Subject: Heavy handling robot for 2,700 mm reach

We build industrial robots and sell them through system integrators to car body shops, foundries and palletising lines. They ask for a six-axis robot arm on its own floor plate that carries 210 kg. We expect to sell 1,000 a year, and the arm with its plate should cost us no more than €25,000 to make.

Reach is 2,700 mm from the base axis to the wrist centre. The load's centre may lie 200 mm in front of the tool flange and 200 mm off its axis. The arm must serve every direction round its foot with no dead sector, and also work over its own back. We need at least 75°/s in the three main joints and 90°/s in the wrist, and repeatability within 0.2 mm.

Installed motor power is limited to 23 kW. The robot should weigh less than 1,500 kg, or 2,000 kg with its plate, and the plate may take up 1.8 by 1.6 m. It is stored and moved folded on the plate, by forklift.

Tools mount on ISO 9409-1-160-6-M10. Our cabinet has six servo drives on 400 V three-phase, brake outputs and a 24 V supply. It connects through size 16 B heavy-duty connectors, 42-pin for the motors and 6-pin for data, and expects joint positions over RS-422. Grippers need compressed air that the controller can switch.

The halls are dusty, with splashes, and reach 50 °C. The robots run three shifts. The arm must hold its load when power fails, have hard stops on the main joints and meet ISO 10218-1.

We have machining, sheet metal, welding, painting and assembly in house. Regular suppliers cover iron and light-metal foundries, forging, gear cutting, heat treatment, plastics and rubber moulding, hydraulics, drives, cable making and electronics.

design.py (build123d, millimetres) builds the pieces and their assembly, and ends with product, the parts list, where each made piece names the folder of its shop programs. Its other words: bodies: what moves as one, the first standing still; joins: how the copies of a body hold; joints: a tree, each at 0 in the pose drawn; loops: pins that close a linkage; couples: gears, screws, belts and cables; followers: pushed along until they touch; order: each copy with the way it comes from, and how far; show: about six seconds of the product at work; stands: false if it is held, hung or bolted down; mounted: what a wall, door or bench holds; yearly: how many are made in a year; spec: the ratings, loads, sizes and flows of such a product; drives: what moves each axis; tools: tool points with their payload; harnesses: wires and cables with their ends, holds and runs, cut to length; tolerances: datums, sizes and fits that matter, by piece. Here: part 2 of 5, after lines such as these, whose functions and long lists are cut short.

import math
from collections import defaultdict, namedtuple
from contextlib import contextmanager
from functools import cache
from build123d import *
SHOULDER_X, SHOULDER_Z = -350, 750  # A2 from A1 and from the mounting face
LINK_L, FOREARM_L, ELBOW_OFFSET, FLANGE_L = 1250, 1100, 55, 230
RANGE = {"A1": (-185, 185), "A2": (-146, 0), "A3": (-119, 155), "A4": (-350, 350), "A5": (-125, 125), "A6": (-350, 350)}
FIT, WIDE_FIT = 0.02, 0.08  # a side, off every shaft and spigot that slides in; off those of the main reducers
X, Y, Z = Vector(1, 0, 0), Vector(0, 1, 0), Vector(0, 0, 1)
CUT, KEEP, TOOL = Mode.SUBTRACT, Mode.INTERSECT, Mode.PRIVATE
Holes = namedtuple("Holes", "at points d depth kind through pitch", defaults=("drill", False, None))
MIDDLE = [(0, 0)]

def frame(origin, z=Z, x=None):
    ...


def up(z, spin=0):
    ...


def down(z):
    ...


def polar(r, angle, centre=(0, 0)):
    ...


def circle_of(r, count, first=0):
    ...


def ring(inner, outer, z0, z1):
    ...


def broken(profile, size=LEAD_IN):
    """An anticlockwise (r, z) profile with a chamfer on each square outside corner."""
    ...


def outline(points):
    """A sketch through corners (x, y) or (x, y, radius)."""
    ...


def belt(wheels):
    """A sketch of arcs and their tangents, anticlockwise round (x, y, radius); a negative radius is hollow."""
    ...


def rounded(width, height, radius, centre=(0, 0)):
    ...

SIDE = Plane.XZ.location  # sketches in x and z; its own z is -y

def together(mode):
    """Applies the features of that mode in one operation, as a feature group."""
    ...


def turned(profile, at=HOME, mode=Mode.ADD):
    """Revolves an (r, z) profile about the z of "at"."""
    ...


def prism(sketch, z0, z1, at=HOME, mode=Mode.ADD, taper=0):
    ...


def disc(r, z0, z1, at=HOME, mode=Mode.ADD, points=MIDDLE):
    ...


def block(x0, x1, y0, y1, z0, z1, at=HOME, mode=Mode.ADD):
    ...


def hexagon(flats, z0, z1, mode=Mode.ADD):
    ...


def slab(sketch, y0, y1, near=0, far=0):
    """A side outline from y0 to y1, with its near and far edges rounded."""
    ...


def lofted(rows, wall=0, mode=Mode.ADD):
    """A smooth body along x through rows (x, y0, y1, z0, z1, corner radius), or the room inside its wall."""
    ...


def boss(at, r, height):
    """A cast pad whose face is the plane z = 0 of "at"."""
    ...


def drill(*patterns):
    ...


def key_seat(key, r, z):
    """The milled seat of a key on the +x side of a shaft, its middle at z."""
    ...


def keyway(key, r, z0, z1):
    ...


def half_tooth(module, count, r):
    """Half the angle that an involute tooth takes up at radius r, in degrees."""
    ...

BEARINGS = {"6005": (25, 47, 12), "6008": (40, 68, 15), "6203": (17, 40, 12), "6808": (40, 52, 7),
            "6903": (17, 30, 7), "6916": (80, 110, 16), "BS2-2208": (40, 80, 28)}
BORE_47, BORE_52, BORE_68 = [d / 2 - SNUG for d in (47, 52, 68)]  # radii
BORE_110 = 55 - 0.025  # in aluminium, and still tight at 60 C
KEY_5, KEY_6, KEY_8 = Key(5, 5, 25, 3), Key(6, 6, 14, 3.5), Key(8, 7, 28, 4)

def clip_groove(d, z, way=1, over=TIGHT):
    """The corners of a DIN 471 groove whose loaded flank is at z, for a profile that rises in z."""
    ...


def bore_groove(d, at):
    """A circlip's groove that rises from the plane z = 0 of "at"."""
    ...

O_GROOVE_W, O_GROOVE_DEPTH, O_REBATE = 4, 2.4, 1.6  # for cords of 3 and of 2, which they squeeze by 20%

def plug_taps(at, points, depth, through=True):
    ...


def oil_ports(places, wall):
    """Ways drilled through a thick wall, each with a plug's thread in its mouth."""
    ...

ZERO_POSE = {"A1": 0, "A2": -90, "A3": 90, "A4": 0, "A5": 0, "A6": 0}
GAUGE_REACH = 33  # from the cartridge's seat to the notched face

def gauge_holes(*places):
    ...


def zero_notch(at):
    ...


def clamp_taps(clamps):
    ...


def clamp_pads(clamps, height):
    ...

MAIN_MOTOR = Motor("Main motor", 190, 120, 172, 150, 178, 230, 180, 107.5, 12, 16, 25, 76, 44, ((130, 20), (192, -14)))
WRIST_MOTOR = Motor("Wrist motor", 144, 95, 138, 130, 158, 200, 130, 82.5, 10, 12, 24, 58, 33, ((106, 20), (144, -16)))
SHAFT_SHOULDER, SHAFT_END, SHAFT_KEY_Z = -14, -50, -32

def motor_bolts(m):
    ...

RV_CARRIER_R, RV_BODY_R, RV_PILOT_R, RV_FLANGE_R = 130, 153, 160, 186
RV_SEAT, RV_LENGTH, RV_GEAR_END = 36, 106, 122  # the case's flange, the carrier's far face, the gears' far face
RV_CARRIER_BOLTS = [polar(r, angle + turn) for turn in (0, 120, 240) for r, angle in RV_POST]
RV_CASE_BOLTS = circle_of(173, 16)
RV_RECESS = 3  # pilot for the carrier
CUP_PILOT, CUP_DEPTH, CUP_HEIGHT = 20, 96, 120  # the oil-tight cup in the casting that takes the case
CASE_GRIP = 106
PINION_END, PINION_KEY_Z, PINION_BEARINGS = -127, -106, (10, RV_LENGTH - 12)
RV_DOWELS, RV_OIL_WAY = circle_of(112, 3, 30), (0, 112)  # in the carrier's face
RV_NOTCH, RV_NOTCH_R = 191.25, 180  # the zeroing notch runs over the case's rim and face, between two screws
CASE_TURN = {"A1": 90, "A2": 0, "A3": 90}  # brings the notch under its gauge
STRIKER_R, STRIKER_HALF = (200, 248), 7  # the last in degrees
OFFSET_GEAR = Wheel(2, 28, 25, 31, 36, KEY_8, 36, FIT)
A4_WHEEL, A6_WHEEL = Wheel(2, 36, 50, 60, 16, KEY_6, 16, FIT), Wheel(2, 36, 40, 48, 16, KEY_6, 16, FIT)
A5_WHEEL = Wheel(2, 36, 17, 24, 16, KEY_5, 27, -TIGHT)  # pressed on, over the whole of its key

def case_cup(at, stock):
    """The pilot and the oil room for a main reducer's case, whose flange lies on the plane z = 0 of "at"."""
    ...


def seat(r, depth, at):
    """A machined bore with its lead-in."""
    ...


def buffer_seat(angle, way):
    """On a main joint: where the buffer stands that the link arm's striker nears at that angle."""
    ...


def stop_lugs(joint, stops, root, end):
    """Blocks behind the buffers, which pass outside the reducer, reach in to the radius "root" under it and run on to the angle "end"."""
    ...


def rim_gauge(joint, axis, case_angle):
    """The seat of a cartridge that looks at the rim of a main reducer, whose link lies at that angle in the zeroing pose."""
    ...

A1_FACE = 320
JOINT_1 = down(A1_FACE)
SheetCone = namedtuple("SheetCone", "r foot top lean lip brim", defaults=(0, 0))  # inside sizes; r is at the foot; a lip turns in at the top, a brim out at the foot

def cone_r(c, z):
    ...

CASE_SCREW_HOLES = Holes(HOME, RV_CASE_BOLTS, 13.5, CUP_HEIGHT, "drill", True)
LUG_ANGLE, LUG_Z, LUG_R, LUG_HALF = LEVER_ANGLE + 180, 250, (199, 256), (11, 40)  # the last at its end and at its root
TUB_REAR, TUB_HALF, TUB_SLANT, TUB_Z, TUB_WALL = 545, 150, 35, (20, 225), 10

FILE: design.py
def make_bulkhead(outside):  # an air union or a round socket, M16 x 1.5
    with BuildPart() as union:
        turned([(0, -22), (6.5, -22), (6.5, -TUB_WALL), (8, -TUB_WALL), (8, outside, 1.5), (0, outside)])
        hexagon(20, 0, 6)
        disc(3, -22, outside, mode=CUT)
    return union.part


# ---------------------------------------------------------------- rotating column, in the base's coordinates
SHOULDER = (SHOULDER_X, SHOULDER_Z)
JOINT_Y, MOTOR_Y = 126, -55  # the faces for the reducers and motors of A2 and A3
JOINT_2 = frame((SHOULDER_X, JOINT_Y, SHOULDER_Z), Y, X)
A2_MOTOR_SEAT = frame((SHOULDER_X, MOTOR_Y, SHOULDER_Z), -Y, X)
A1_OFFSET = OFFSET_GEAR.module * OFFSET_GEAR.teeth
A1_GEAR_Z = A1_FACE - PINION_END - OFFSET_GEAR.width
A1_MOTOR_SEAT = Pos(0, -A1_OFFSET, A1_GEAR_Z - SHAFT_END)
NEAR_Y, FAR_Y, COLUMN_WALL, DISC_R, DISC_Z = -210, 74, 20, 432, (323, 337)
REAR_X, REAR_KINK, REAR_LEAN = 420, 470, 16
BARREL_R, WINDOW_R, WINDOW_FLOOR = 203, 168, -6
PIVOT, BALANCER_Y = (350, 585), 318


def rear_corner(rise, r):
    """The rounding at the top of the leaning rear face."""
    return (*polar(r, 180 + REAR_LEAN, polar(rise, 90 + REAR_LEAN, (REAR_X, REAR_KINK))), r)


COLUMN_FOOT = [(-440, 432, -100), (-345, DISC_Z[0] + 1, 0), (REAR_X, DISC_Z[0] + 1, 0), (REAR_X, REAR_KINK, 0)]
NEAR_WALL = [(*SHOULDER, BARREL_R), *COLUMN_FOOT, rear_corner(146, 36), (310, 1295, -650)]
FAR_WALL = [(*SHOULDER, BARREL_R + 8), *COLUMN_FOOT, rear_corner(164, 66)]
COLUMN_HOLLOW = [(-300, DISC_Z[1] + 26, 24), (378, DISC_Z[1] + 26, 24), (378, 466, 24), (*rear_corner(128, 4)[:2], -15), (440, 631, 24), (440, 990, 24), (-300, 990, 24),
                 (*SHOULDER, 8 - BARREL_R), (-340, 534, 20), (-440, 432, -117)]
COLUMN_DISC = [(0, A1_FACE - RV_RECESS), (150, A1_FACE - RV_RECESS), (154, DISC_Z[0]), (DISC_R - 24, DISC_Z[0]), (DISC_R - 20, 317), (DISC_R, 317, 5), (DISC_R, 344, 9),
               (DISC_R - 16, 344, 5), (DISC_R - 26, DISC_Z[1], 8), (0, DISC_Z[1])]
HORN = [(60, 326), (226, 326, 60), (372, 404, 50), (372, PIVOT[1]), (264, PIVOT[1]), (258, 420, 30), (60, 460)]  # y and z; a box that carries the counterbalance's pull
HORN_CORE = [(40, 348), (222, 348, 40), (350, 416, 30), (350, 450, 12), (332, 464, 6), (332, 490), (304, 490), (304, 464, 6), (281, 448, 12), (279, 395, 36), (40, 444)]
HORN_W, HORN_WALL, HORN_Y, HORN_SLOT = 76, 18, (260, 376), 40
PAD_Y = NEAR_Y - 6
COVER_T, COVER_Y, COVER_FOOT, COVER_RISE = 1.9, (-198, 56), 250, 140
REAR_FACE = frame((REAR_X, sum(COVER_Y) / 2, REAR_KINK), X, Y)
REAR_SLOPE = REAR_FACE * Rot(-REAR_LEAN, 0, 0)
REAR_SCREWS = [Holes(REAR_FACE, [(-112, -105), (112, -105)], 6, 12, "tap"), Holes(REAR_SLOPE, [(-112, 120), (112, 120)], 6, 12, "tap")]
OUTLET, OUTLET_R = (358, 390), 36
NEAR_FACE = frame((0, NEAR_Y, 0), -Y)
OUTLET_SCREWS = Holes(NEAR_FACE, [(285, 362), (285, 438), (392, 445)], 6, 12, "tap")
A2_PORT = (SHOULDER_X - 75, -135)
COLUMN_CLAMPS = {"under": (up(DISC_Z[0] - 2, -52) * frame((307, 0, 0), -Z, Y), 38), "hollow": (frame((275, -32, 347), Z, Y), 38),
                 "near": (frame((5, -372, 366), Z, X), 18), "front": (frame((-262, -280, 356), Z, Vector(1, -1, 0)), 18),
                 "side": (frame((60, 225, 347), Z, Vector(3, -1, 0)), 38), "far": (Location((-215, 282, 362), (0, 22, 0)), 38)}
FAR_PORT = (268, 378)
COLUMN_GAUGES = [Pos(*polar(RV_NOTCH_R, -RV_NOTCH - CASE_TURN["A1"] - ZERO_POSE["A1"]), A1_FACE - 6 + GAUGE_REACH), rim_gauge(JOINT_2, "A2", -180 - ZERO_POSE["A2"])]
DISC_BOSS = frame((170, -335, 347))  # its bolt takes the bracket of a cable package
OIL_PIPES = plug_taps(A2_MOTOR_SEAT * up(WINDOW_FLOOR), [polar(141, angle) for angle in (132, 228)], 28)  # vent and drain the chamber behind the A2 motor
PAD_TAPS = Holes(frame((0, PAD_Y, 0), -Y), [(-112, 616), (36, 610)], 12, 16, "tap")
A1_LEVEL = frame((98, -A1_OFFSET, A1_GEAR_Z + 14), X)  # one bath floods the reducer and dips the offset gears; the tower above it takes the oil's growth
COLUMN_EYES = [frame((SHOULDER_X, y, SHOULDER_Z), Vector(x, 0, z)) * up(BARREL_R + 9) for x, y, z in ((0.5, -160, 0.87), (0.75, 25, 0.66))] + [frame((345, -188, 644))]  # for a cable package
CROWN_PAD = Pos(SHOULDER_X, -25, SHOULDER_Z + BARREL_R + 13)
A2_STOPS = [(-180 - RANGE["A2"][0], 1), (-180 - RANGE["A2"][1], -1)]
GUIDE_TAPS = Holes(down(DISC_Z[0]), circle_of(255, 4, -15), 6, 8, "tap")
COLUMN_JIG_HOLES = [PAD_TAPS, OIL_PIPES, GUIDE_TAPS, *REAR_SCREWS, OUTLET_SCREWS, *clamp_taps(COLUMN_CLAMPS), Holes(NEAR_FACE, [(308, 520), (306, 476)], 8, 10, "tap"),
                    Holes(DISC_BOSS, MIDDLE, 10, 15, "tap"), *[Holes(at, MIDDLE, 10, 12, "tap") for at in COLUMN_EYES], *gauge_holes(*COLUMN_GAUGES),
                    plug_taps(A1_LEVEL, MIDDLE, 13), Holes(JOINT_1, [RV_OIL_WAY], 9, 46, "drill", True),
                    *[Holes(JOINT_2 * buffer_seat(*stop), MIDDLE, 8, 14, "tap") for stop in A2_STOPS]]
HORN_FACE = frame((PIVOT[0], HORN_Y[1], PIVOT[1]), Y, X)
HORN_BORE = Holes(HORN_FACE, MIDDLE, 25, HORN_Y[1] - HORN_Y[0], "ream", True)


def motor_taps(m, at):
    return Holes(at, motor_bolts(m), m.bolt, 22, "tap")


def carrier_holes(joint, depth):
    """The threads for a main reducer's carrier, and the holes for the dowels that share its torque."""
    return [Holes(joint, RV_CARRIER_BOLTS, 16, depth, "tap"), Holes(joint, RV_DOWELS, 12, 20, "ream")]


def carrier_seat(joint, stock):
    """The pad with the pilot for a main reducer's carrier."""
    if stock:
        disc(148, RV_RECESS, RV_RECESS + stock, joint)
    else:
        seat(RV_CARRIER_R, RV_RECESS, joint * up(RV_RECESS))


def motor_seat(m, at, depth, stock):
    """The cored opening under a motor, and the pilot for its spigot."""
    disc(m.spigot / 2 - 3, -depth, 10, at, CUT)
    if not stock:
        seat(m.spigot / 2, 6, at)


@cache
def column_shell():
    with BuildPart() as horn:
        prism(outline(HORN), PIVOT[0] - HORN_W / 2, PIVOT[0] + HORN_W / 2, Plane.YZ.location)
        fillet([e for side in (0, -1) for e in horn.faces().sort_by(Axis.X)[side].edges() if e.center().Y > 61 and e.center().Z < PIVOT[1] - 1], 12)
        turned([(0, 0), (39, 0, 3), (39, HORN_Y[0] - HORN_Y[1], 3), (0, HORN_Y[0] - HORN_Y[1])], HORN_FACE)
        prism(rounded(HORN_SLOT, 220, 12, (BALANCER_Y, PIVOT[1])), PIVOT[0] - 50, PIVOT[0] + 50, Plane.YZ.location, CUT)
    with BuildPart() as bridge:
        ends = ((NEAR_Y + 14, NEAR_WALL[-2]), (FAR_Y - 12, FAR_WALL[-1]))
        loft([frame((x, y, z), Y, -Z) * Face(Wire.make_circle(r - 3)) for y, (x, z, r) in ends])
        loft([frame((x, y, z), -Y) * belt([(0, 0, r - 23), (0, -80, r - 23)]) for y, (x, z, r) in ends], mode=CUT)
    with BuildPart() as column:
        add(slab(belt(NEAR_WALL), NEAR_Y, FAR_Y - 10, near=11))
        add(slab(belt(COLUMN_HOLLOW), NEAR_Y + COLUMN_WALL, FAR_Y - COLUMN_WALL, 18, 18), mode=CUT)
        add(slab(belt(FAR_WALL), FAR_Y - COLUMN_WALL, FAR_Y, 8, 8))
        add(bridge.part)
        turned([(0, -60), (BARREL_R - 3, -60), (BARREL_R - 5, -4, 10), (154, -4), (150, RV_RECESS), (0, RV_RECESS)], JOINT_2)
        turned(COLUMN_DISC, up(0, 90))
        block(REAR_X, DISC_R + 5, -DISC_R, DISC_R, 300, 360, mode=CUT)
        add(horn.part)
        with together(CUT):
            # the window and the room round the A2 motor
            turned([(0, WINDOW_FLOOR), (WINDOW_R - 4, WINDOW_FLOOR, 14), (WINDOW_R, MOTOR_Y - NEAR_Y - 5), (WINDOW_R + 6, MOTOR_Y - NEAR_Y + 1), (0, MOTOR_Y - NEAR_Y + 1)], A2_MOTOR_SEAT, CUT)
            prism(belt([(*SHOULDER, WINDOW_R - 3), (-216, 626, 40)]), -COLUMN_WALL - 24, 1, NEAR_FACE, CUT)
            turned([(0, -141), (176, -141, 16), (176, -32, 16), (0, -32)], A2_MOTOR_SEAT, CUT)  # cored chamber
        # the tower for the A1 motor
        turned([(0, 330), (148, 330), (144, 362, 8), (0, 362)])
        prism(rounded(196, 196, 22), -110, 0, A1_MOTOR_SEAT)
        with together(CUT):
            prism(outline(HORN_CORE), HORN_WALL - HORN_W / 2, HORN_W / 2 - HORN_WALL, Plane.YZ.offset(PIVOT[0]).location, CUT)
            # cable ways
            prism(rounded(124, 134, 36, (266, -121)), 310, 364, mode=CUT)
            disc(28, -FAR_Y - 2, COLUMN_WALL - FAR_Y + 20, SIDE, CUT, [FAR_PORT])
            prism(rounded(170, 170, 24, (0, -15)), -45, 5, REAR_FACE, CUT)
            disc(OUTLET_R, -COLUMN_WALL - 10, 1, NEAR_FACE, CUT, [OUTLET])
            disc(30, 500, 640, mode=CUT, points=[A2_PORT])
        with together(Mode.ADD):
            # pads and bosses
            disc(15, -4, NEAR_Y - PAD_Y, NEAR_FACE, points=PAD_TAPS.points)
            boss(NEAR_FACE * Pos(327, 566, 4), 12, 8)
            prism(belt([(72, -256, 6), (138, -342, 6)]), DISC_Z[1] - 2, DISC_Z[1] + 8, taper=8)
            prism(outline([(-262, 334), (NEAR_Y + 12, 334), (NEAR_Y + 12, 420), (NEAR_Y - 14, 400, 14), (NEAR_Y - 22, 352, 14)]), -250, 268, Plane.YZ.location)  # foot of the near wall
            clamp_pads([COLUMN_CLAMPS[name] for name in ("under", "hollow", "side")], 14)
            clamp_pads([COLUMN_CLAMPS[name] for name in ("near", "front")], 32)
            clamp_pads([COLUMN_CLAMPS["far"]], 35)
            prism(outline([(-LUG_HALF[0], LUG_Z, 3), (LUG_HALF[0], LUG_Z, 3), (LUG_HALF[1], DISC_Z[0] + 1), (-LUG_HALF[1], DISC_Z[0] + 1)]),
                  *LUG_R, up(0, LUG_ANGLE) * Plane.YZ.location)
            boss(CROWN_PAD, 45, 24)
            for at in [DISC_BOSS, COLUMN_GAUGES[0], *COLUMN_EYES]:
                boss(at, 14, 20)
            prism(rounded(30, 75, 14, (0, -22.5)), 4 - GAUGE_REACH, 0, COLUMN_GAUGES[1])
            stop_lugs(JOINT_2, A2_STOPS, 170, 51)
    return column.part


def column_casting(stock=0):
    with BuildPart() as column:
        add(column_shell())
        disc(124, -8, stock, A2_MOTOR_SEAT)
        if stock:
            prism(rounded(196, 196, 22), 0, stock, A1_MOTOR_SEAT)
        with together(CUT):
            motor_seat(MAIN_MOTOR, A2_MOTOR_SEAT, 40, stock)
            motor_seat(MAIN_MOTOR, A1_MOTOR_SEAT, 98, stock)
        disc(34, 355, A1_GEAR_Z - 2)  # holds the A1 pinion's upper bearing
        for joint in (JOINT_1, JOINT_2):
            carrier_seat(joint, stock)
            disc(20.5, -95, 10, joint, CUT)
        if not stock:
            seat(BORE_47, 10, up(A1_GEAR_Z - 2))
    return column.part


COLUMN_SEAT_HOLES = [HORN_BORE, *carrier_holes(JOINT_1, 27), *carrier_holes(JOINT_2, 27), *[motor_taps(MAIN_MOTOR, at) for at in (A1_MOTOR_SEAT, A2_MOTOR_SEAT)]]


def make_column():
    with BuildPart() as column:
        add(column_casting())
        drill(*COLUMN_SEAT_HOLES, *COLUMN_JIG_HOLES)
    return column.part


SPUN_T, SPUN_BEND_R = 1.52, 5
CABLE_GUIDE = SheetCone(272, 266, DISC_Z[0] - SPUN_T, 4, 24, 56)
GUIDE_HOLES = Holes(GUIDE_TAPS.at * up(SPUN_T), GUIDE_TAPS.points, 6.6, 3, "drill", True)
GUIDE_NOTCH, GUIDE_NOTCH_R = (LUG_R[0], LUG_R[1] + 2.5, -LUG_HALF[1] - 10, LUG_HALF[1] + 10), 8  # in the lip, round the stop's lug


def cone_line(c, out):
    """A spun cone's inner (0) or outer face, from the edge of its brim to the edge of its lip."""
    wide = out / math.cos(math.radians(c.lean))
    return [(c.r + c.brim, c.foot + out), (cone_r(c, c.foot + out) + wide, c.foot + out, SPUN_BEND_R + SPUN_T - out),
            (cone_r(c, c.top + out) + wide, c.top + out, SPUN_BEND_R + out), (cone_r(c, c.top) - c.lip, c.top + out)]


def make_cable_guide():  # turns with the column, and carries the upper strand of the harness's loop
    with BuildPart() as guide:
        turned(cone_line(CABLE_GUIDE, SPUN_T) + cone_line(CABLE_GUIDE, 0)[::-1])
        drill(GUIDE_HOLES)
        prism(outline([(*p, GUIDE_NOTCH_R) for p in ring(*GUIDE_NOTCH)]), CABLE_GUIDE.top - 1, DISC_Z[0] + 1, up(0, LUG_ANGLE), CUT)
    return guide.part


COVER_BEND_R = 2


def make_rear_cover():  # its origin is the kink of the column's rear face
    tip, half = polar(COVER_RISE, -REAR_LEAN), (COVER_Y[1] - COVER_Y[0]) / 2
    with BuildPart() as cover:
        prism(outline([(COVER_FOOT - REAR_KINK, 0), (0, 0, COVER_BEND_R), tip, polar(COVER_T, 90 - REAR_LEAN, tip),
                       (COVER_T * math.tan(math.radians(REAR_LEAN / 2)), COVER_T, COVER_BEND_R + COVER_T), (COVER_FOOT - REAR_KINK, COVER_T)]), -half, half, Plane.YZ.location)
        for screws in REAR_SCREWS:
            disc(3.5, -1, 3, REAR_FACE.inverse() * screws.at, CUT, screws.points)
    return cover.part


def make_outlet_plate():
    with BuildPart() as plate:
        prism(outline([(272, 347, 4), (REAR_X, 347, 4), (REAR_X, 462, 10), (272, 450, 14)]), 0, COVER_T)
        disc(OUTLET_R, 0, COVER_T, mode=CUT, points=[OUTLET])
        block(OUTLET[0] - 11, OUTLET[0] + 11, 340, OUTLET[1], 0, COVER_T, mode=CUT)  # lets it down over the laid conduits
        disc(3.3, 0, COVER_T, mode=CUT, points=OUTLET_SCREWS.points)
    return plate.part


# ---------------------------------------------------------------- link arm; A2 is its y axis and A3 lies on +x
LINK_Y = (JOINT_Y + RV_SEAT, JOINT_Y + RV_SEAT + CUP_HEIGHT)
LINK_FACE, LINK_BACK = frame((0, LINK_Y[0], 0), -Y), frame((0, LINK_Y[1], 0), Y)
LINK_DRAFT, LINK_RIB, LINK_WEB, LINK_RELIEF = 1.5, 12, 12, 3
CRANK_R, CRANK_ANGLE = 195, -101.25  # the counterbalance's pin, between two screws
CRANK = polar(CRANK_R, CRANK_ANGLE)
LINK_OUTLINE = [(0, 0, 197), (*polar(250, CRANK_ANGLE - 22), -44), (*CRANK, 50), (*polar(250, CRANK_ANGLE + 22), -44), (0, 0, 197), (292, -180, -130), (800, 900, 1008),
                (1000, -262, -152), (LINK_L, 0, 195), (930, 622, -500), (60, 80, 168)]
RIBS = {"t0": (190, 220), "t1": (421, 186), "t2": (594, 160), "t3": (769, 134), "t4": (920, 112), "t5": (1118, 138),
        "u0": (190, 138), "u1": (313, 78), "u2": (420, 78), "u3": (480, 84), "u4": (592, 97), "u5": (765, 80), "u6": (850, 56),
        "m0": (195, 45), "m1": (261, 36), "m2": (404, 35), "m3": (468, 20), "m4": (619, -24), "m5": (772, -46), "m6": (856, -24), "m7": (900, -38), "m8": (1058, -26),
        "b0": (255, -42), "b1": (382, -48), "b2": (603, -74), "b3": (750, -94), "b4": (915, -99), "b5": (1102, -118), "h0": (20, 238), "h1": (130, 138),
        "h2": (168, -88), "h3": (-90, 182), "h4": (60, 182), "h5": (168, 80), "h6": (1075, 62)}  # where the ribs meet
LINK_POCKETS = ["t0 u0 u1 u2 t1", "t1 u2 u4 t2", "t2 u4 u5 t3", "t3 u5 u6 t4", "h1 h5 m0 m1 u1 u0", "m1 b0 b1 m2 u2 u1", "u2 m2 m3 u3", "m2 b1 b2 m4", "m4 b2 b3 m5",
                "m5 b3 b4 m7 m6", "u6 m6 m7 m8 h6 t5 t4", "m7 b4 b5 m8", "h0 h3 h4 h1 u0 t0"]
LINK_PANEL, PANEL_DEPTH = "u3 m3 m4 m5 m6 u6 u5 u4", 26
PANEL_HOLES = [(585, 18), (822, 8)]
LINK_HUBS = [LINK_FACE, LINK_FACE * Pos(LINK_L, 0, 0)]
LINK_CLAMPS = {"lower": (LINK_BACK * Pos(440, -130) * up(8, 6), 38), "upper": (LINK_BACK * Pos(930, -10) * up(8, 8), 38)}
LINK_SPOTS = Holes(LINK_BACK, [(x + at, y) for at in (0, LINK_L) for x, y in RV_CASE_BOLTS], 20, CUP_HEIGHT - CASE_GRIP, "spot")
HUB_DISH, LINK_GATE_X = 10, -200
LINK_PLUGS = plug_taps(LINK_BACK * up(-HUB_DISH), [(at + x, y) for at in (0, LINK_L) for x, y in circle_of(115, 2)], CUP_HEIGHT - CUP_DEPTH - HUB_DISH)
STRIKERS = [frame((0, JOINT_Y, 0), Y, X), frame((LINK_L, JOINT_Y, 0), Y, -X)]
CRANK_SEAT, CRANK_BORE, CRANK_DEPTH = LINK_BACK * Pos(CRANK[0], -CRANK[1], 0), 25, 62


def rib_pocket(names):
    with BuildSketch() as pocket:
        add(outline([RIBS[name] for name in names.split()]))
        offset(amount=-LINK_RIB / 2, kind=Kind.INTERSECTION)
        fillet(pocket.vertices(), 11)
    return pocket.sketch


def striker_pockets():
    return [rib_pocket("m0 h2 b0 m1"), rounded(56, 54, 11, (LINK_L - 215, 0))]


def drafted(sketch, y0, y1, radius, draft=LINK_DRAFT):
    """A side outline that narrows from y0 to y1, where its edge is rounded."""
    with BuildPart() as body:
        face = (SIDE * up(-y0) * sketch).face()
        extrude(face if face.normal_at().Y * (y1 - y0) > 0 else -face, abs(y1 - y0), taper=draft)
        fillet(body.faces().sort_by(Axis.Y)[-1 if y1 > y0 else 0].edges(), radius)
    return body.part


@cache
def link_shell():
    rim = LINK_Y[0] + LINK_RELIEF
    with BuildPart() as link:
        add(drafted(belt(LINK_OUTLINE), rim, LINK_Y[1], LINK_WEB, -1))
        add([drafted(rib_pocket(names), rim, LINK_Y[1] - LINK_WEB, 6) for names in LINK_POCKETS], mode=CUT)
        add(drafted(rib_pocket(LINK_PANEL), rim, rim + PANEL_DEPTH, 8), mode=CUT)
        add(drafted(belt([(*p, 25) for p in PANEL_HOLES]), rim + PANEL_DEPTH + 2, rim + 10, 12))
        add(drafted(rib_pocket(LINK_PANEL), LINK_Y[1], rim + PANEL_DEPTH + LINK_WEB, 6), mode=CUT)
        disc(17, -60, 0, LINK_FACE, CUT, PANEL_HOLES)
        for at in STRIKERS:  # each stands on a foot that ties it to the hub and the web
            prism(outline([(*polar(r, way * STRIKER_HALF), 3) for r, way in zip(STRIKER_R + STRIKER_R[::-1], (-1, -1, 1, 1))]), 0, rim - JOINT_Y + 4, at)
            prism(outline([(175, -38), (STRIKER_R[1] + 4, -38, 10), (STRIKER_R[1] + 4, 38, 10), (175, 38)]), rim - JOINT_Y + 2, LINK_Y[1] - JOINT_Y - 6, at, taper=-LINK_DRAFT)
        add([drafted(pocket, LINK_Y[1], rim + 32, 6) for pocket in striker_pockets()], mode=CUT)
        for x in (0, LINK_L):
            turned([(0, -HUB_DISH), (138, -HUB_DISH, 8), (150, 1), (0, 1)], LINK_BACK * Pos(x, 0, 0), CUT)
        turned([(0, -100), (CRANK_BORE - 6, -100, 6), (CRANK_BORE - 3, 1), (0, 1)], CRANK_SEAT, CUT)
        prism(outline([(LINK_GATE_X, -36), (-186, -42), (-186, 42), (LINK_GATE_X, 36)]), LINK_WEB, 36, frame((0, LINK_Y[1], 0), -Y))  # pad for the gate
        clamp_pads(LINK_CLAMPS.values(), 12)
    return link.part


def link_casting(stock=0):
    with BuildPart() as link:
        add(link_shell())
        for hub in LINK_HUBS:
            disc(RV_FLANGE_R + 2, -LINK_RELIEF, stock, hub)
            case_cup(hub, stock)
    return link.part


def make_link_arm():
    with BuildPart() as link:
        add(link_casting())
        seat(CRANK_BORE, CRANK_DEPTH, CRANK_SEAT)
        drill(*[CASE_SCREW_HOLES._replace(at=hub) for hub in LINK_HUBS], LINK_SPOTS, LINK_PLUGS, *clamp_taps(LINK_CLAMPS))
    return link.part


# ---------------------------------------------------------------- forearm; A4 is its x axis, the wrist lies toward -x and A3 above the origin
NOSE_X, TAIL_X, ARM_WALL, MOTOR_PITCH = -744, 195, 13, 150
ALONG_X = frame((0, 0, 0), X, Y)
ARM_TUBE = [(103, NOSE_X), (103, -730, 10), (115, -688, 120), (122, -400, 2000), (122, -20, 600), (88, TAIL_X)]  # radius and x
ARM_TAIL = [(-400, -44, 44, -86, 86, 40), (-300, -60, 60, -113, 113, 44), (-205, -73, 73, -132, 140, 40), (-110, -81, 81, -151, 174, 30),
            (-15, -85, 85, -176, 202, 22), (90, -85, 85, -207, 222, 18), (TAIL_X, -85, 85, -236, 236, 16)]
JOINT_3 = frame((0, JOINT_Y, ELBOW_OFFSET), Y, X)
A3_MOTOR_SEAT = frame((0, MOTOR_Y, ELBOW_OFFSET), -Y, X)
A3_WELL_R = 124
A3_STOPS = [(RANGE["A3"][0], -1), (RANGE["A3"][1], 1)]
WRIST_MOTOR_SEATS = {axis: frame((TAIL_X, 0, z), X, -Y) for axis, z in (("A4", MOTOR_PITCH), ("A5", 0), ("A6", -MOTOR_PITCH))}
NOSE, NOSE_BORE_R, NOSE_DEPTH = frame((NOSE_X, 0, 0), -X, Y), 84, 28
NOSE_TAPS = Holes(NOSE, circle_of(93.5, 20, 9), 8, 18, "tap")
HAND_HOLE, HAND_HOLE_R, HAND_COVER_R = frame((-409, -112, 0), -Y), 44, 52
SMALL_COVER = Rot(30, 0, 0) * frame((-632, -121, 0), -Y)
POST_SEAT, VALVE_SEAT = Location((105, 40, 236), (0, -12, 0)), frame((-215, -16, 156))
BRACKET_SCREWS = [(0, -12), (0, 12)]
ARM_GAUGE = rim_gauge(JOINT_3, "A3", ZERO_POSE["A3"] - 180)
CARRIER_PORT_X, CARRIER_PORT_ANGLES = 450, (70, -70)  # the gear carrier's filler and drain, behind the wrist centre
ARM_PORTS = [ALONG_X * up(CARRIER_PORT_X - FOREARM_L, angle) * frame((119, 0, 0), X) for angle in CARRIER_PORT_ANGLES]
ARM_BOSSES = [frame((x, y, z), -Y) for x, y, z in ((148, -94, 110), (-31, -94, -100), (-254, -84, -98), (-257, -84, 98))]
ARM_CLAMPS = {"crest": (frame((-290, 62, 124), Z, -Y), 38), "holder": (Location((-180, -86, 138), (25, 0, -7)), 38), "tail": (frame((138, -112, 40), -Y, -Z), 38),
              "loop": (frame((178, 87, 180), Y, Vector(4, 0, -1)), 20), "nose": (Rot(-40, 0, 0) * frame((-696, -122, 0), (0.36, -1, 0)), 6)}
ARM_JIG_HOLES = [Holes(SMALL_COVER, MIDDLE, 6, 11, "tap"), Holes(POST_SEAT, MIDDLE, 12, 17, "tap"), Holes(VALVE_SEAT, BRACKET_SCREWS, 6, 12, "tap"),
                 *[Holes(at, MIDDLE, 10, 12, "tap") for at in ARM_BOSSES], *gauge_holes(ARM_GAUGE), *clamp_taps(ARM_CLAMPS), *[Holes(at, MIDDLE, 20, 32, "tap", True, 1.5) for at in ARM_PORTS],
                 *[Holes(JOINT_3 * buffer_seat(*stop), MIDDLE, 8, 14, "tap") for stop in A3_STOPS]]

@cache
def forearm_skin():
    with BuildPart() as skin:
        turned([(0, NOSE_X), *ARM_TUBE, (0, TAIL_X)], ALONG_X)
        lofted(ARM_TAIL)
        with together(Mode.ADD):
            turned([(0, -70), (156, -70), (150, RV_RECESS), (0, RV_RECESS)], JOINT_3)
            turned([(0, 0), (138, 0), (135, 44, 6), (0, 44)], A3_MOTOR_SEAT)
            for at, r, height in [(POST_SEAT, 20, 30), (VALVE_SEAT, 26, 34), (SMALL_COVER, 37, 12), *[(at, 13, 22) for at in ARM_BOSSES], *[(at, 16, 10) for at in ARM_PORTS]]:
                boss(at, r, height)
            for name, height in (("crest", 34), ("holder", 50), ("tail", 34), ("loop", 12), ("nose", 20)):
                clamp_pads([ARM_CLAMPS[name]], height)
            stop_lugs(JOINT_3, A3_STOPS, 125, 37)
        prism(rounded(30, 50, 14, (0, 10)), 0, 40, ARM_GAUGE, CUT)
    return skin.part


@cache
def forearm_room():
    with BuildPart() as room:
        turned([(0, NOSE_X + NOSE_DEPTH), (NOSE_BORE_R + 2, NOSE_X + NOSE_DEPTH), (NOSE_BORE_R + 2, NOSE_X + 36), *[(r - ARM_WALL, *rest) for r, *rest in ARM_TUBE[3:]], (0, TAIL_X)], ALONG_X)
        lofted(ARM_TAIL, ARM_WALL)
        for way in (1, -1):  # channels for the outer drive shafts
            disc(TUBE_D / 2 + 4, 0, 480, frame((CROSS_FRONT - FOREARM_L, 0, way * PINION_OFFSET), (CROSS_REAR - CROSS_FRONT, 0, way * (MOTOR_PITCH - PINION_OFFSET))))
        with together(CUT):
            block(TAIL_X - 30, TAIL_X + 5, -150, 150, -250, 250, mode=CUT)
            disc(134, -50, 0, JOINT_3, CUT)
            disc(147, -32, 80, A3_MOTOR_SEAT, CUT)
            for at, r, height in [(HAND_HOLE, 62, 14), (SMALL_COVER, 14, 22), (POST_SEAT, 18, 30), *[(at, 13, 24) for at in ARM_BOSSES]]:
                disc(r, -height, 10, at, CUT)
    return room.part


def forearm_casting(stock=0):
    with BuildPart() as arm:
        add(forearm_skin())
        if stock:
            extrude([face for face in arm.faces().filter_by(Plane.YZ) if face.center().X > TAIL_X - 1 or face.center().X < NOSE_X + 1], stock)
        add(forearm_room(), mode=CUT)
        carrier_seat(JOINT_3, stock)
        with together(CUT):
            disc(A3_WELL_R, stock, 90, A3_MOTOR_SEAT, CUT)
            motor_seat(MAIN_MOTOR, A3_MOTOR_SEAT, 34, stock)
            disc(20.5, -70, 10, JOINT_3, CUT)
            for at in WRIST_MOTOR_SEATS.values():
                motor_seat(WRIST_MOTOR, at, 32, stock)
            disc(NOSE_BORE_R - 3, -NOSE_DEPTH - 1, 10, NOSE, CUT)
            disc(HAND_COVER_R + 2, stock, 20, HAND_HOLE, CUT)
            disc(HAND_HOLE_R - 3, -24, 10, HAND_HOLE, CUT)
            if not stock:
                seat(NOSE_BORE_R, NOSE_DEPTH + 1, NOSE)
                seat(HAND_HOLE_R, 10, HAND_HOLE)
    return arm.part


ARM_SEAT_HOLES = [*carrier_holes(JOINT_3, 37), motor_taps(MAIN_MOTOR, A3_MOTOR_SEAT), NOSE_TAPS, *[motor_taps(WRIST_MOTOR, at) for at in WRIST_MOTOR_SEATS.values()]]


def make_forearm():
    with BuildPart() as arm:
        add(forearm_casting())
        drill(*ARM_SEAT_HOLES, *ARM_JIG_HOLES)
    return arm.part


HAND_SEAL_Z, HAND_SPIGOT_R = -4, HAND_HOLE_R - WIDE_FIT
HAND_GROOVE = ring(HAND_SPIGOT_R, HAND_HOLE_R - O_GROOVE_DEPTH, HAND_SEAL_Z - O_GROOVE_W / 2, HAND_SEAL_Z + O_GROOVE_W / 2)
HAND_COVER = [(0, -9), (HAND_SPIGOT_R - 1, -9), (HAND_SPIGOT_R, -8), *HAND_GROOVE, (HAND_SPIGOT_R, 0), (HAND_COVER_R - 2, 0), (HAND_COVER_R, 1), (HAND_COVER_R, 5), (HAND_COVER_R - 2, 7), (0, 7)]
NOSE_COVER = [(3.3, 0), (35, 0), (35, 4), (28, 8), (12, 11), (3.3, 11)]
POST_L = 102
CONDUIT_POST = [(0, -14), (5, -14), (6, -13), (6, -4), (4.7, -4), (4.7, 0), (13, 0), (13, POST_L - 1), (12, POST_L), (0, POST_L)]
POST_HOLES = [Holes(up(POST_L), MIDDLE, 6, 12, "tap"), Holes(frame((13, 0, 12), X), MIDDLE, 6, 26, "drill", True)]  # the second takes a tommy bar


def make_hand_hole_cover():
    with BuildPart() as cover:
        turned(HAND_COVER)
    return cover.part


def make_nose_cover():
    with BuildPart() as cover:
        turned(NOSE_COVER)
    return cover.part


def make_conduit_post():
    with BuildPart() as post:
        turned(CONDUIT_POST)
        drill(*POST_HOLES)
    return post.part


BRACKET_T, BRACKET_W, BRACKET_FOOT, BRACKET_H, BRACKET_BEND_R = 3.04, 40, (-24, 34), 130, 4
VALVE_SCREWS = [(-8, 78), (8, 108)]
VALVE_FACE = frame((0, BRACKET_FOOT[1] - BRACKET_T, 0), -Y)
VALVE_T, VALVE_PORTS, VALVE_INLET = 28, (74, 90), 80


def make_valve_bracket():
    y0, y1 = BRACKET_FOOT
    with BuildPart() as bracket:
        prism(outline([(y0, 0), (y1, 0, BRACKET_BEND_R + BRACKET_T), (y1, BRACKET_H), (y1 - BRACKET_T, BRACKET_H), (y1 - BRACKET_T, BRACKET_T, BRACKET_BEND_R), (y0, BRACKET_T)]),
              -BRACKET_W / 2, BRACKET_W / 2, Plane.YZ.location)
        disc(3.3, 0, BRACKET_T, mode=CUT, points=BRACKET_SCREWS)
        disc(2.25, -BRACKET_T, 0, VALVE_FACE, CUT, VALVE_SCREWS)
    return bracket.part


def make_valve_body():  # on VALVE_FACE, with its push-in fittings
    with BuildPart() as valve:
        prism(rounded(40, 56, 3, (0, 93)), 0, VALVE_T)
        disc(6, -36, 0, Plane.YZ.location, points=[(z, VALVE_T / 2) for z in VALVE_PORTS])
        disc(7, 0, 38, Plane.YZ.location, points=[(VALVE_INLET, VALVE_T / 2)])
        disc(2.25, 0, VALVE_T, mode=CUT, points=VALVE_SCREWS)
    return valve.part


def make_valve_coil():  # with the ribbed silencer
    with BuildPart() as coil:
        prism(rounded(34, 34, 4, (0, 138)), 1, VALVE_T - 1)
        block(10, 24, 121, 128, 6, 22)
        block(20, 24, 106, 128, 6, 22)
        disc(9, 20, 78, Plane.YZ.location, points=[(106, VALVE_T / 2)])
        for x in range(26, 76, 8):
            disc(12, x, x + 4, Plane.YZ.location, points=[(106, VALVE_T / 2)])
    return coil.part


# ---------------------------------------------------------------- wrist body; its origin is the wrist centre, A5 is its y axis
IDLER_TEETH = 56
IDLER_X = A6_WHEEL.module * (A6_WHEEL.teeth + IDLER_TEETH) / 2
APEX_X = 2 * IDLER_X  # where the nested mitre gears meet
NECK_X, A4_FACE, FORK_R, FORK_HALF, FORK_GAP = 305, 302, 104, 140, 88
WRIST_ROWS = [(0, -136, 136, -101, 101, 22), (75, -134, 134, -100, 100, 32), (150, -122, 126, -97, 97, 44), (228, -106, 110, -95, 95, 70), (NECK_X, -97, 97, -97, 97, 96)]
SWING_CLEAR = 97  # the neck's wedge stands this far from A6 at both ends of A5's range
CARTRIDGE_SEAT, CARTRIDGE_R, CARTRIDGE_FLANGE_R, CARTRIDGE_PILOT = 104, 40, 53, 30
CROSS_PILOT = 76  # this one is bored on past the screw pockets, where the wall holds the oil in
CARTRIDGE_BOLTS, CARTRIDGE_TAP, CENTRE_TAP = circle_of(46.5, 4, 45), 12, 9.5  # on the A5 axis the holes must stay blind in the cheek, which holds the oil in
CHAMBER_R, CHEEK_R, CHEEK_Y = 62, 79, 166
INPUT_AXIS, CROSS_AXIS, CENTRE_AXIS = frame((APEX_X, 0, 0), X, Y), frame((APEX_X, 0, 0), Y, X), frame((0, 0, 0), Y, X)
# The A5 reducer goes into the near cheek from inside the fork, and is drawn against its lip by the cover's screws.
A5_FACE, A5_SEAT, A5_LENGTH, A5_BODY_R, A5_SPIGOT_R, A5_FLANGE_R, A5_OUTPUT_R, A5_PILOT = 48, 72, 82, 92, 72, 91, 68, 3
A5_AXIS = frame((0, -A5_FACE, 0), -Y, X)
A5_CASE_BOLTS, A5_OUTPUT_BOLTS, A5_DOWELS = circle_of(80, 24), [polar(56, angle) for angle in range(-120, 121, 30)], [polar(36, angle) for angle in (-45, 45)]
A4_BOLT_R, A4_POCKET_R = 70, 14
A4_OUTPUT_BOLTS = [polar(A4_BOLT_R, middle + angle) for middle in (90, 270) for angle in (-33, -11, 11, 33)]
A4_GRIP = 24
CHEEK_SCREWS = [polar(70.5, a) for a in (90, 135, 180, 225, 270)] + [polar(70.5, a, (APEX_X, 0)) for a in (-90, -45, 0, 45, 90)] + [(IDLER_X, 70.5), (IDLER_X, -70.5)]
CHEEK_DOWELS = [(IDLER_X - 30, 70.5), (IDLER_X + 30, -70.5)]
SWING_HALF, A5_NOTCH_R, A4_NOTCH, A4_NOTCH_TURN = 84, 117, (83.5, NECK_X + 3), -50
WRIST_GAUGES = [frame((A5_NOTCH_R, -SWING_HALF - GAUGE_REACH, 0), -Y), ALONG_X * up(0, A4_NOTCH_TURN) * frame((A4_NOTCH[0], 0, A4_NOTCH[1]), X - Z) * up(GAUGE_REACH)]  # for A5 and A4
WRIST_PORTS = [Location((APEX_X, -62, 0), (0, -lean, 0)) * down(-105) for lean in (16, 29)]  # fill and vent the mitre gears' room when A4 turns them up, and drain it
FOLD = 180 - RANGE["A5"][1]
WEDGE_NOSE = (SWING_CLEAR / math.sin(math.radians(FOLD)), 0)
WRIST_BUFFERS = [SIDE * Pos(*WEDGE_NOSE) * up(0, way * FOLD) * frame((38, way * 6, 0), Y * way) for way in (1, -1)]
WRIST_HOLES = {"neck": Holes(ALONG_X * up(A4_FACE), A4_OUTPUT_BOLTS, 13.5, A4_GRIP + 3, "drill", True),
               "washers": Holes(ALONG_X * down(A4_FACE - A4_GRIP - 2), A4_OUTPUT_BOLTS, 25, 2, "spot"),
               "cheek": Holes(CENTRE_AXIS * up(CHEEK_Y), CHEEK_SCREWS, 6, 14, "tap"), "dowels": Holes(CENTRE_AXIS * up(CHEEK_Y), CHEEK_DOWELS, 6, 12, "ream"),
               "idler": Holes(CENTRE_AXIS * up(CARTRIDGE_SEAT), [(IDLER_X, 0)], 16, CARTRIDGE_SEAT - FORK_GAP, "ream", True),
               "case": Holes(A5_AXIS * up(A5_LENGTH), A5_CASE_BOLTS, 9, A5_LENGTH - A5_SEAT, "drill", True)}
WRIST_JIG_HOLES = [*gauge_holes(*WRIST_GAUGES), *oil_ports(WRIST_PORTS, 74), *[Holes(at, MIDDLE, 6, 9, "tap") for at in WRIST_BUFFERS]]


def cartridge_taps(axis):
    return Holes(axis * up(CARTRIDGE_SEAT), CARTRIDGE_BOLTS, 6, CENTRE_TAP if axis is CENTRE_AXIS else CARTRIDGE_TAP, "tap")


def cartridge_bore(axis, reach, stock, pilot=CARTRIDGE_PILOT):
    """The cored room for a mitre gear, and the pilot for its cartridge."""
    disc(CARTRIDGE_R + 2, reach, CARTRIDGE_SEAT - pilot, axis * up(0, 90), CUT)
    disc(CARTRIDGE_R - 3, reach + 1, CARTRIDGE_SEAT + 10, axis, CUT)
    if not stock:
        seat(CARTRIDGE_R, pilot + 1, axis * up(CARTRIDGE_SEAT))


def cheek(r):
    return belt([(0, 0, r), (APEX_X, 0, r)])


def wrist_casting(stock=0):
    with BuildPart() as wrist:
        lofted(WRIST_ROWS)
        turned([(0, -FORK_HALF), (FORK_R, -FORK_HALF, 9), (FORK_R, FORK_HALF, 9), (0, FORK_HALF)], CENTRE_AXIS * up(0, 180))
        prism(cheek(CHEEK_R), 40, CHEEK_Y + stock, CENTRE_AXIS)
        for at in [*WRIST_PORTS, WRIST_GAUGES[1]]:
            boss(at, 11, 18)
        if stock:
            extrude(wrist.faces().sort_by(Axis.X)[-1], stock)
        with together(CUT):
            prism(outline([(-120, -130), polar(160, -FOLD, WEDGE_NOSE), (*WEDGE_NOSE, 30), polar(160, FOLD, WEDGE_NOSE), (-120, 130)]), -FORK_GAP, FORK_GAP, SIDE, CUT)
            for middle in (90, 270):  # cored pockets for the screws of the A4 output
                prism(belt([(*polar(A4_BOLT_R, middle - 33), A4_POCKET_R), (0, 0, A4_BOLT_R + A4_POCKET_R - 0.1), (*polar(A4_BOLT_R, middle + 33), A4_POCKET_R), (0, 0, A4_POCKET_R - A4_BOLT_R + 0.1)]),
                      100, A4_FACE - A4_GRIP - 2, ALONG_X, CUT)
            prism(cheek(CHAMBER_R), CARTRIDGE_SEAT + stock, CHEEK_Y + 5, CENTRE_AXIS, CUT)
            disc(CARTRIDGE_FLANGE_R + 2, CARTRIDGE_SEAT + stock, 130, INPUT_AXIS, CUT)
            cartridge_bore(CROSS_AXIS, -30, stock, CROSS_PILOT)
            turned([(0, -94), (34, -94, 12), (38, 0), (0, 0)], CROSS_AXIS, CUT)
            cartridge_bore(INPUT_AXIS, 8, stock)
            cartridge_bore(CENTRE_AXIS, 60, stock)
            disc(A5_BODY_R + 2, 0, A5_SEAT - stock, A5_AXIS, CUT)
            disc(A5_SPIGOT_R - 3, 0, 100, A5_AXIS, CUT)
            disc(A5_FLANGE_R + 2, A5_LENGTH + stock, 100, A5_AXIS, CUT)
            prism(rounded(32, 70, 9, (3, 0)), 0, 30, WRIST_GAUGES[0], CUT)
            disc(13, 0, 40, WRIST_GAUGES[1], CUT)
            if not stock:
                disc(A5_SPIGOT_R, 0, 100, A5_AXIS, CUT)
                seat(A4_OUTPUT_R, NECK_X - A4_FACE, ALONG_X * up(NECK_X))
        for at in WRIST_BUFFERS:
            boss(at, 12, 8)
    return wrist.part


def make_wrist_body():
    with BuildPart() as wrist:
        add(wrist_casting())
        drill(*WRIST_HOLES.values(), *WRIST_JIG_HOLES, *[cartridge_taps(axis) for axis in (INPUT_AXIS, CROSS_AXIS, CENTRE_AXIS)])
    return wrist.part


GEAR_COVER_T, GASKET_T = 9.53, 0.5
DOWEL_SLIP, DOWEL_POSITION = 0.03, 0.025  # the cover's holes are so much over its dowels; the zone in which each dowel hole lies
GEAR_COVER_HOLES = Holes(up(GEAR_COVER_T), CHEEK_SCREWS, 6.6, GEAR_COVER_T, "drill", True)
GEAR_COVER_SEATS = [Holes(down(0), [(IDLER_X, 0)], 16, 7, "ream"), Holes(down(0), [(x, -y) for x, y in CHEEK_DOWELS], 6 + DOWEL_SLIP, GEAR_COVER_T, "ream", True)]  # it carries the idler pin's outer end
GEAR_COVER_PLUGS = plug_taps(up(GEAR_COVER_T), [(IDLER_X / 2 - 14, 46), (APEX_X + 32, -36)], GEAR_COVER_T)  # fill and drain the spur gears' oil


def make_gear_cover():
    with BuildPart() as cover:
        prism(cheek(CHEEK_R), 0, GEAR_COVER_T)
        drill(GEAR_COVER_HOLES, GEAR_COVER_PLUGS, *GEAR_COVER_SEATS)
    return cover.part


def make_gear_gasket():
    with BuildPart() as gasket:
        prism(cheek(CHEEK_R), 0, GASKET_T)
        prism(cheek(CHAMBER_R), 0, GASKET_T, mode=CUT)
        disc(3.3, 0, GASKET_T, mode=CUT, points=CHEEK_SCREWS + CHEEK_DOWELS)
    return gasket.part


A5_COVER_T, A5_COVER_SINK = 10, 5
A5_COVER = [(0, 0), (A5_FLANGE_R, 0), (A5_FLANGE_R, A5_COVER_T - 1), (A5_FLANGE_R - 1, A5_COVER_T), (70, A5_COVER_T), (67, A5_COVER_T + 3), (46, A5_COVER_T + 3), (42, A5_COVER_T + 7), (0, A5_COVER_T + 7)]
A5_COVER_HOLES = [Holes(up(A5_COVER_T), A5_CASE_BOLTS, 9, A5_COVER_T, "drill", True), Holes(up(A5_COVER_T), A5_CASE_BOLTS, 15, A5_COVER_SINK, "spot"),
                  Holes(up(A5_COVER_T + 3), circle_of(56, 4, 45), 5, 6, "tap")]


def make_a5_cover():
    with BuildPart() as cover:
        turned(A5_COVER)
        drill(*A5_COVER_HOLES)
    return cover.part


# ---------------------------------------------------------------- swing housing and tool flange; A6 points along -x
A6_AXIS = frame((0, 0, 0), -X, Y)
SWING_R, SWING_NOSE_R, SWING_CHANNEL = 92, 83.5, A5_BODY_R + 3
A6_SEAT, A6_FACE, A6_BODY_R, A6_RING_R, A6_OUTPUT_R = 154, 204, 66, 93, 62
A6_CASE_BOLTS, A6_OUTPUT_BOLTS = circle_of(75, 16, 11.25), circle_of(40, 12, 15)
A6_NOTCH = (84, A6_FACE + 4)
A6_GAUGE = Location((A6_NOTCH[0], 0, A6_NOTCH[1]), (0, 150, 0)) * up(GAUGE_REACH)  # on the A6 reducer's case
SWING_PORTS = [down(-SWING_R) * Pos(0, -y, 0) for y in (8, 30)]  # fill and vent the last mitre pair's room, and drain it
SWING_HOLES = {"case": Holes(A6_AXIS * up(A6_SEAT), A6_CASE_BOLTS, 8, 18, "tap"), "output": Holes(A5_AXIS, A5_OUTPUT_BOLTS, 12, 29, "tap"), "dowels": Holes(A5_AXIS, A5_DOWELS, 12, 20, "ream"),
               "notch": zero_notch(frame((A5_NOTCH_R, -SWING_HALF, 0), -Y))}
SUPPORT, SUPPORT_Y, SWING_SEAL, SWING_SEAL_Y = BEARINGS["6916"], 60, (80, 100, 10), 48


def swing_casting(stock=0):
    with BuildPart() as swing:
        turned([(0, -SWING_HALF), (SWING_R, -SWING_HALF, 16), (SWING_R, SWING_HALF, 16), (0, SWING_HALF)], CENTRE_AXIS)
        turned([(0, 0), (SWING_NOSE_R - 2, 0), (SWING_NOSE_R, A6_SEAT - 10), (A6_RING_R - 3, A6_SEAT - 3), (A6_RING_R - 3, A6_SEAT + stock), (0, A6_SEAT + stock)], A6_AXIS * up(0, 90))
        prism(belt([(70, 0, 24), (A5_NOTCH_R - 5, 0, 10)]), -24, SWING_HALF - A5_FACE + stock, A5_AXIS)  # the ear with A5's zeroing notch
        if stock:
            disc(SWING_R - 18, 0, SWING_HALF + stock, CENTRE_AXIS)
        block(-SWING_CHANNEL, SWING_CHANNEL, -100, 100, A5_PILOT + stock, 60, A5_AXIS, CUT)  # it slides up over the A5 reducer
        turned([(0, -8), (70, -8, 12), (70, 44, 12), (0, 44)], CENTRE_AXIS, CUT)
        disc(SWING_SEAL[1] / 2 - 4, 0, 100, CENTRE_AXIS, CUT)
        disc(14, -100, 0, CENTRE_AXIS, CUT)
        disc(A6_BODY_R - 3, CARTRIDGE_SEAT + stock, 170, A6_AXIS, CUT)
        cartridge_bore(A6_AXIS, 20, stock)
        if not stock:
            seat(BORE_110, SWING_HALF - SUPPORT_Y, CENTRE_AXIS * up(SWING_HALF))
            bore_groove(SUPPORT[1], CENTRE_AXIS * up(SUPPORT_Y + SUPPORT[2]))
            seat(SWING_SEAL[1] / 2, SUPPORT_Y - SWING_SEAL_Y, CENTRE_AXIS * up(SUPPORT_Y))
            seat(A5_OUTPUT_R, A5_PILOT, A5_AXIS * up(A5_PILOT))
            seat(A6_BODY_R, 14, A6_AXIS * up(A6_SEAT))
    return swing.part


def make_swing_housing():
    with BuildPart() as swing:
        add(swing_casting())
        drill(*SWING_HOLES.values(), cartridge_taps(A6_AXIS), *oil_ports(SWING_PORTS, 26))
    return swing.part


# The face is ISO 9409-1-160-6-M10: six M10 and a 10 H7 hole on 160, and a pilot bore of 100 H7.
FLANGE_R, FLANGE_PILOT = 90, 8
TOOL_FLANGE = broken([(15, A6_FACE), (A6_OUTPUT_R, A6_FACE), (A6_OUTPUT_R, A6_FACE - 4), (78, A6_FACE - 4), (78, A6_FACE + 4), (FLANGE_R, A6_FACE + 4), (FLANGE_R, FLANGE_L),
                      (50, FLANGE_L), (50, FLANGE_L - FLANGE_PILOT), (15, FLANGE_L - FLANGE_PILOT)], 1)
FLANGE_GRIP, FLANGE_NOTCH = 7, zero_notch(down(A6_NOTCH[1]) * Pos(A6_NOTCH[0], 0, 0))
FLANGE_HOLES = [Holes(up(FLANGE_L), circle_of(80, 6, 30), 10, FLANGE_L - A6_FACE + 4, "tap", True), Holes(up(FLANGE_L), [(80, 0)], 10, 12, "ream"),
                Holes(up(FLANGE_L - FLANGE_PILOT), A6_OUTPUT_BOLTS, 11, FLANGE_L - FLANGE_PILOT - A6_FACE, "drill", True),
                Holes(up(FLANGE_L - FLANGE_PILOT), A6_OUTPUT_BOLTS, 18, FLANGE_L - FLANGE_PILOT - A6_FACE - FLANGE_GRIP, "spot")]


def make_tool_flange():
    with BuildPart() as flange:
        turned(TOOL_FLANGE)
        drill(*FLANGE_HOLES, FLANGE_NOTCH)
    return flange.part


# ---------------------------------------------------------------- wrist reducers (bought): case, output, crossed roller bearing, eccentric input
A4_OUTPUT_R, A4_FLANGE, A4_REAR = 80, (338, FOREARM_L + NOSE_X), 424  # along x from the wrist centre
CARRIER_SCREWS = [polar(68, angle) for angle in (-25, 25, 155, 205)]
A4_WHEEL_X, A6_WHEEL_X = A4_REAR + 4, A4_REAR + 28
A4_BEARING, A4_BEARINGS_X = (110, 160, 20), (331, 388)


def make_a4_reducer_case():
    front, rear = A4_BEARINGS_X
    with BuildPart() as case:
        turned(broken([(81, A4_NOTCH[1]), (86, A4_NOTCH[1]), (86, A4_FLANGE[0]), (103, A4_FLANGE[0]), (103, A4_FLANGE[1]), (NOSE_BORE_R - FIT, A4_FLANGE[1]), (NOSE_BORE_R - FIT, A4_REAR),
                       (CARRIER_PILOT_R - FIT, A4_REAR), (CARRIER_PILOT_R - FIT, A4_REAR + 3), (30.05, A4_REAR + 3), (30.05, rear + 21), (73, rear + 21), (73, front), (81, front)]))
        for x in A4_BEARINGS_X:
            disc(A4_BEARING[1] / 2, x, x + A4_BEARING[2], mode=CUT)
        disc(4.5, *A4_FLANGE, mode=CUT, points=NOSE_TAPS.points)
        disc(3, A4_REAR - 13, A4_REAR, mode=CUT, points=CARRIER_SCREWS)
        drill(zero_notch(up(0, A4_NOTCH_TURN) * down(A4_NOTCH[1]) * Pos(A4_NOTCH[0], 0, 0)))
    return case.part


def make_a4_reducer_output():
    front, rear = A4_BEARINGS_X
    with BuildPart() as output:
        turned(broken([(28, A4_FACE), (A4_OUTPUT_R - FIT, A4_FACE), (A4_OUTPUT_R - FIT, front - 2), (62, front - 2), (62, front + 22), (72, front + 22), (72, rear - 2), (62, rear - 2),
                       (62, rear + 20), (33.05, rear + 20), (33.05, 326), (28, 326)]))
        for x in A4_BEARINGS_X:
            turned(ring(A4_BEARING[0] / 2 - 0.05, 70, x - 0.05, x + A4_BEARING[2] + 0.05), mode=CUT)
        disc(6, A4_FACE, A4_FACE + 24, mode=CUT, points=A4_OUTPUT_BOLTS)
    return output.part


def make_a4_reducer_input():
    end = A4_WHEEL_X + A4_WHEEL.width
    with BuildPart() as shaft:
        turned([(21, 326.05), (33, 326.05), (33, A4_REAR - 15.05), (30, A4_REAR - 15.05), (30, A4_WHEEL_X), (25, A4_WHEEL_X), *clip_groove(50, end, over=0), (25, end + 4.5), (21, end + 4.5)])
        key_seat(KEY_6, 25, A4_WHEEL_X + 8)
    return shaft.part


def make_a5_reducer_case():
    with BuildPart() as case:
        turned(broken([(80, 5), (A5_BODY_R, 5), (A5_BODY_R, A5_SEAT), (A5_SPIGOT_R - FIT, A5_SEAT), (A5_SPIGOT_R - FIT, A5_LENGTH), (68, A5_LENGTH), (68, 24), (80, 24)]))
        disc(4, A5_SEAT - 18, A5_SEAT, mode=CUT, points=A5_CASE_BOLTS)
    return case.part


A5_GRIP = 64


def make_a5_reducer_output():
    with BuildPart() as output:
        turned(broken([(15, 0), (A5_OUTPUT_R - FIT, 0), (A5_OUTPUT_R - FIT, 8.95), (64.95, 8.95), (64.95, 24.05), (67, 24.05), (67, A5_LENGTH - 1), (0, A5_LENGTH - 1),
                       (0, 45.05), (19.05, 45.05), (19.05, 3.95), (15, 3.95)]))
        disc(6.5, 0, A5_LENGTH, mode=CUT, points=A5_OUTPUT_BOLTS)
        disc(9.5, A5_GRIP, A5_LENGTH, mode=CUT, points=A5_OUTPUT_BOLTS)
        disc(6 + FIT, 0, A5_LENGTH, mode=CUT, points=A5_DOWELS)
    return output.part


def make_a5_reducer_input():
    with BuildPart() as shaft:
        turned(broken(ring(8.5 + FIT, 19, 4, 45)))
        keyway(KEY_5, 8.5, 0, A5_LENGTH)
    return shaft.part


A6_GRIP = 24


def make_a6_reducer_case():
    with BuildPart() as case:
        turned(broken([(27.05, 119), (60, 119), (60, A6_SEAT - 12), (A6_BODY_R - FIT, A6_SEAT - 12), (A6_BODY_R - FIT, A6_SEAT), (A6_RING_R, A6_SEAT), (A6_RING_R, 172), (87, 172), (87, 178),
                       (A6_RING_R, 178), (A6_RING_R, 196), (66, 196), (66, 176), (54, 176), (54, 128), (27.05, 128)], 1))
        prism(outline([(86, 156), (A6_RING_R, 156), (A6_RING_R, 175), (110, 185, 2), (110, 196, 2), (86, 196)]), -10, 10, SIDE)
        disc(12, 0, 40, A6_GAUGE, CUT)
        drill(*gauge_holes(A6_GAUGE))
        disc(4.5, A6_SEAT, 196, mode=CUT, points=A6_CASE_BOLTS)
        disc(7, A6_SEAT + A6_GRIP, 196, mode=CUT, points=A6_CASE_BOLTS)
    return case.part


def make_a6_reducer_output():
    with BuildPart() as output:
        turned(broken([(0, 170.05), (30.05, 170.05), (30.05, 130), (53, 130), (53, 175.95), (49.95, 175.95), (49.95, 192.05), (56, 192.05), (56, 197), (A6_OUTPUT_R - FIT, 197),
                       (A6_OUTPUT_R - FIT, A6_FACE), (0, A6_FACE)]))
        disc(5, A6_FACE - 20, A6_FACE, mode=CUT, points=A6_OUTPUT_BOLTS)
    return output.part


def make_a6_reducer_input():
    nose = SLEEVE_Z[2] + SHIM_ROOM
    with BuildPart() as shaft:
        turned(broken([(20 + FIT, nose), (24, nose), (24, nose + 2), (27, nose + 2), (27, 128.05), (30, 128.05), (30, 170), (20 + FIT, 170)]))
        keyway(KEY_6, 20, nose, 170)
    return shaft.part


# ---------------------------------------------------------------- mitre gears and their cartridges; z runs from the apex along the shank
Mitre = namedtuple("Mitre", "module teeth toe")  # toe: the inner end of the teeth, as a share of the cone's length
SLEEVE_MITRE, SHAFT_MITRE = Mitre(3.5, 20, 0.78), Mitre(3.5, 14, 0.63)
ROOT_R = 1.6  # straight teeth with a round root, cut by a ball mill
SLEEVE_Z = (31, 42, 110, 132)  # the sleeve's face, its shoulder, the hub's seat, its end
SLEEVE_KEY_Z, SHAFT_TOP_KEY_Z, SHAFT_TOP = SLEEVE_Z[2] + 8, SLEEVE_Z[3] + A5_WHEEL.length / 2, SLEEVE_Z[3] + A5_WHEEL.length + 4
CARTRIDGE_SHIM, BEVEL_SHIM = 0.46, 0.5  # middle sizes; each is picked at assembly to set its gear's tooth contact and backlash
SHIM_ROOM = 1  # between a cartridge's bearing and the hollow shaft that slides over its sleeve, so that any shim fits
CARTRIDGE_SEAL_Z = (FORK_GAP + CARTRIDGE_SEAT) / 2  # in the middle of the far cheek, which has the shortest pilot


def on_cone(g, share, height):
    """(r, z) of a point that lies "height" modules above the pitch cone."""
    return share * g.module * (g.teeth / 2 + height / math.sqrt(2)), share * g.module * (g.teeth / 2 - height / math.sqrt(2))


def gap_section(g, share):
    """The plane square to the pitch cone, and in it one flank of the gap: at the root's centre, on the pitch cone and above the tip."""
    module, count = g.module * share, g.teeth * math.sqrt(2)
    r = module * count / 2
    flank = [polar(r + rise, 90 - 180 / count + half_tooth(module, count, r + rise), (0, -r)) for rise in (0, 1.25 * module)]
    return frame((module * g.teeth / 2, 0, module * g.teeth / 2), -X - Z, Y), [(max(0.6 * module, ROOT_R + 0.05), ROOT_R - 1.3 * module - 0.3), *flank]
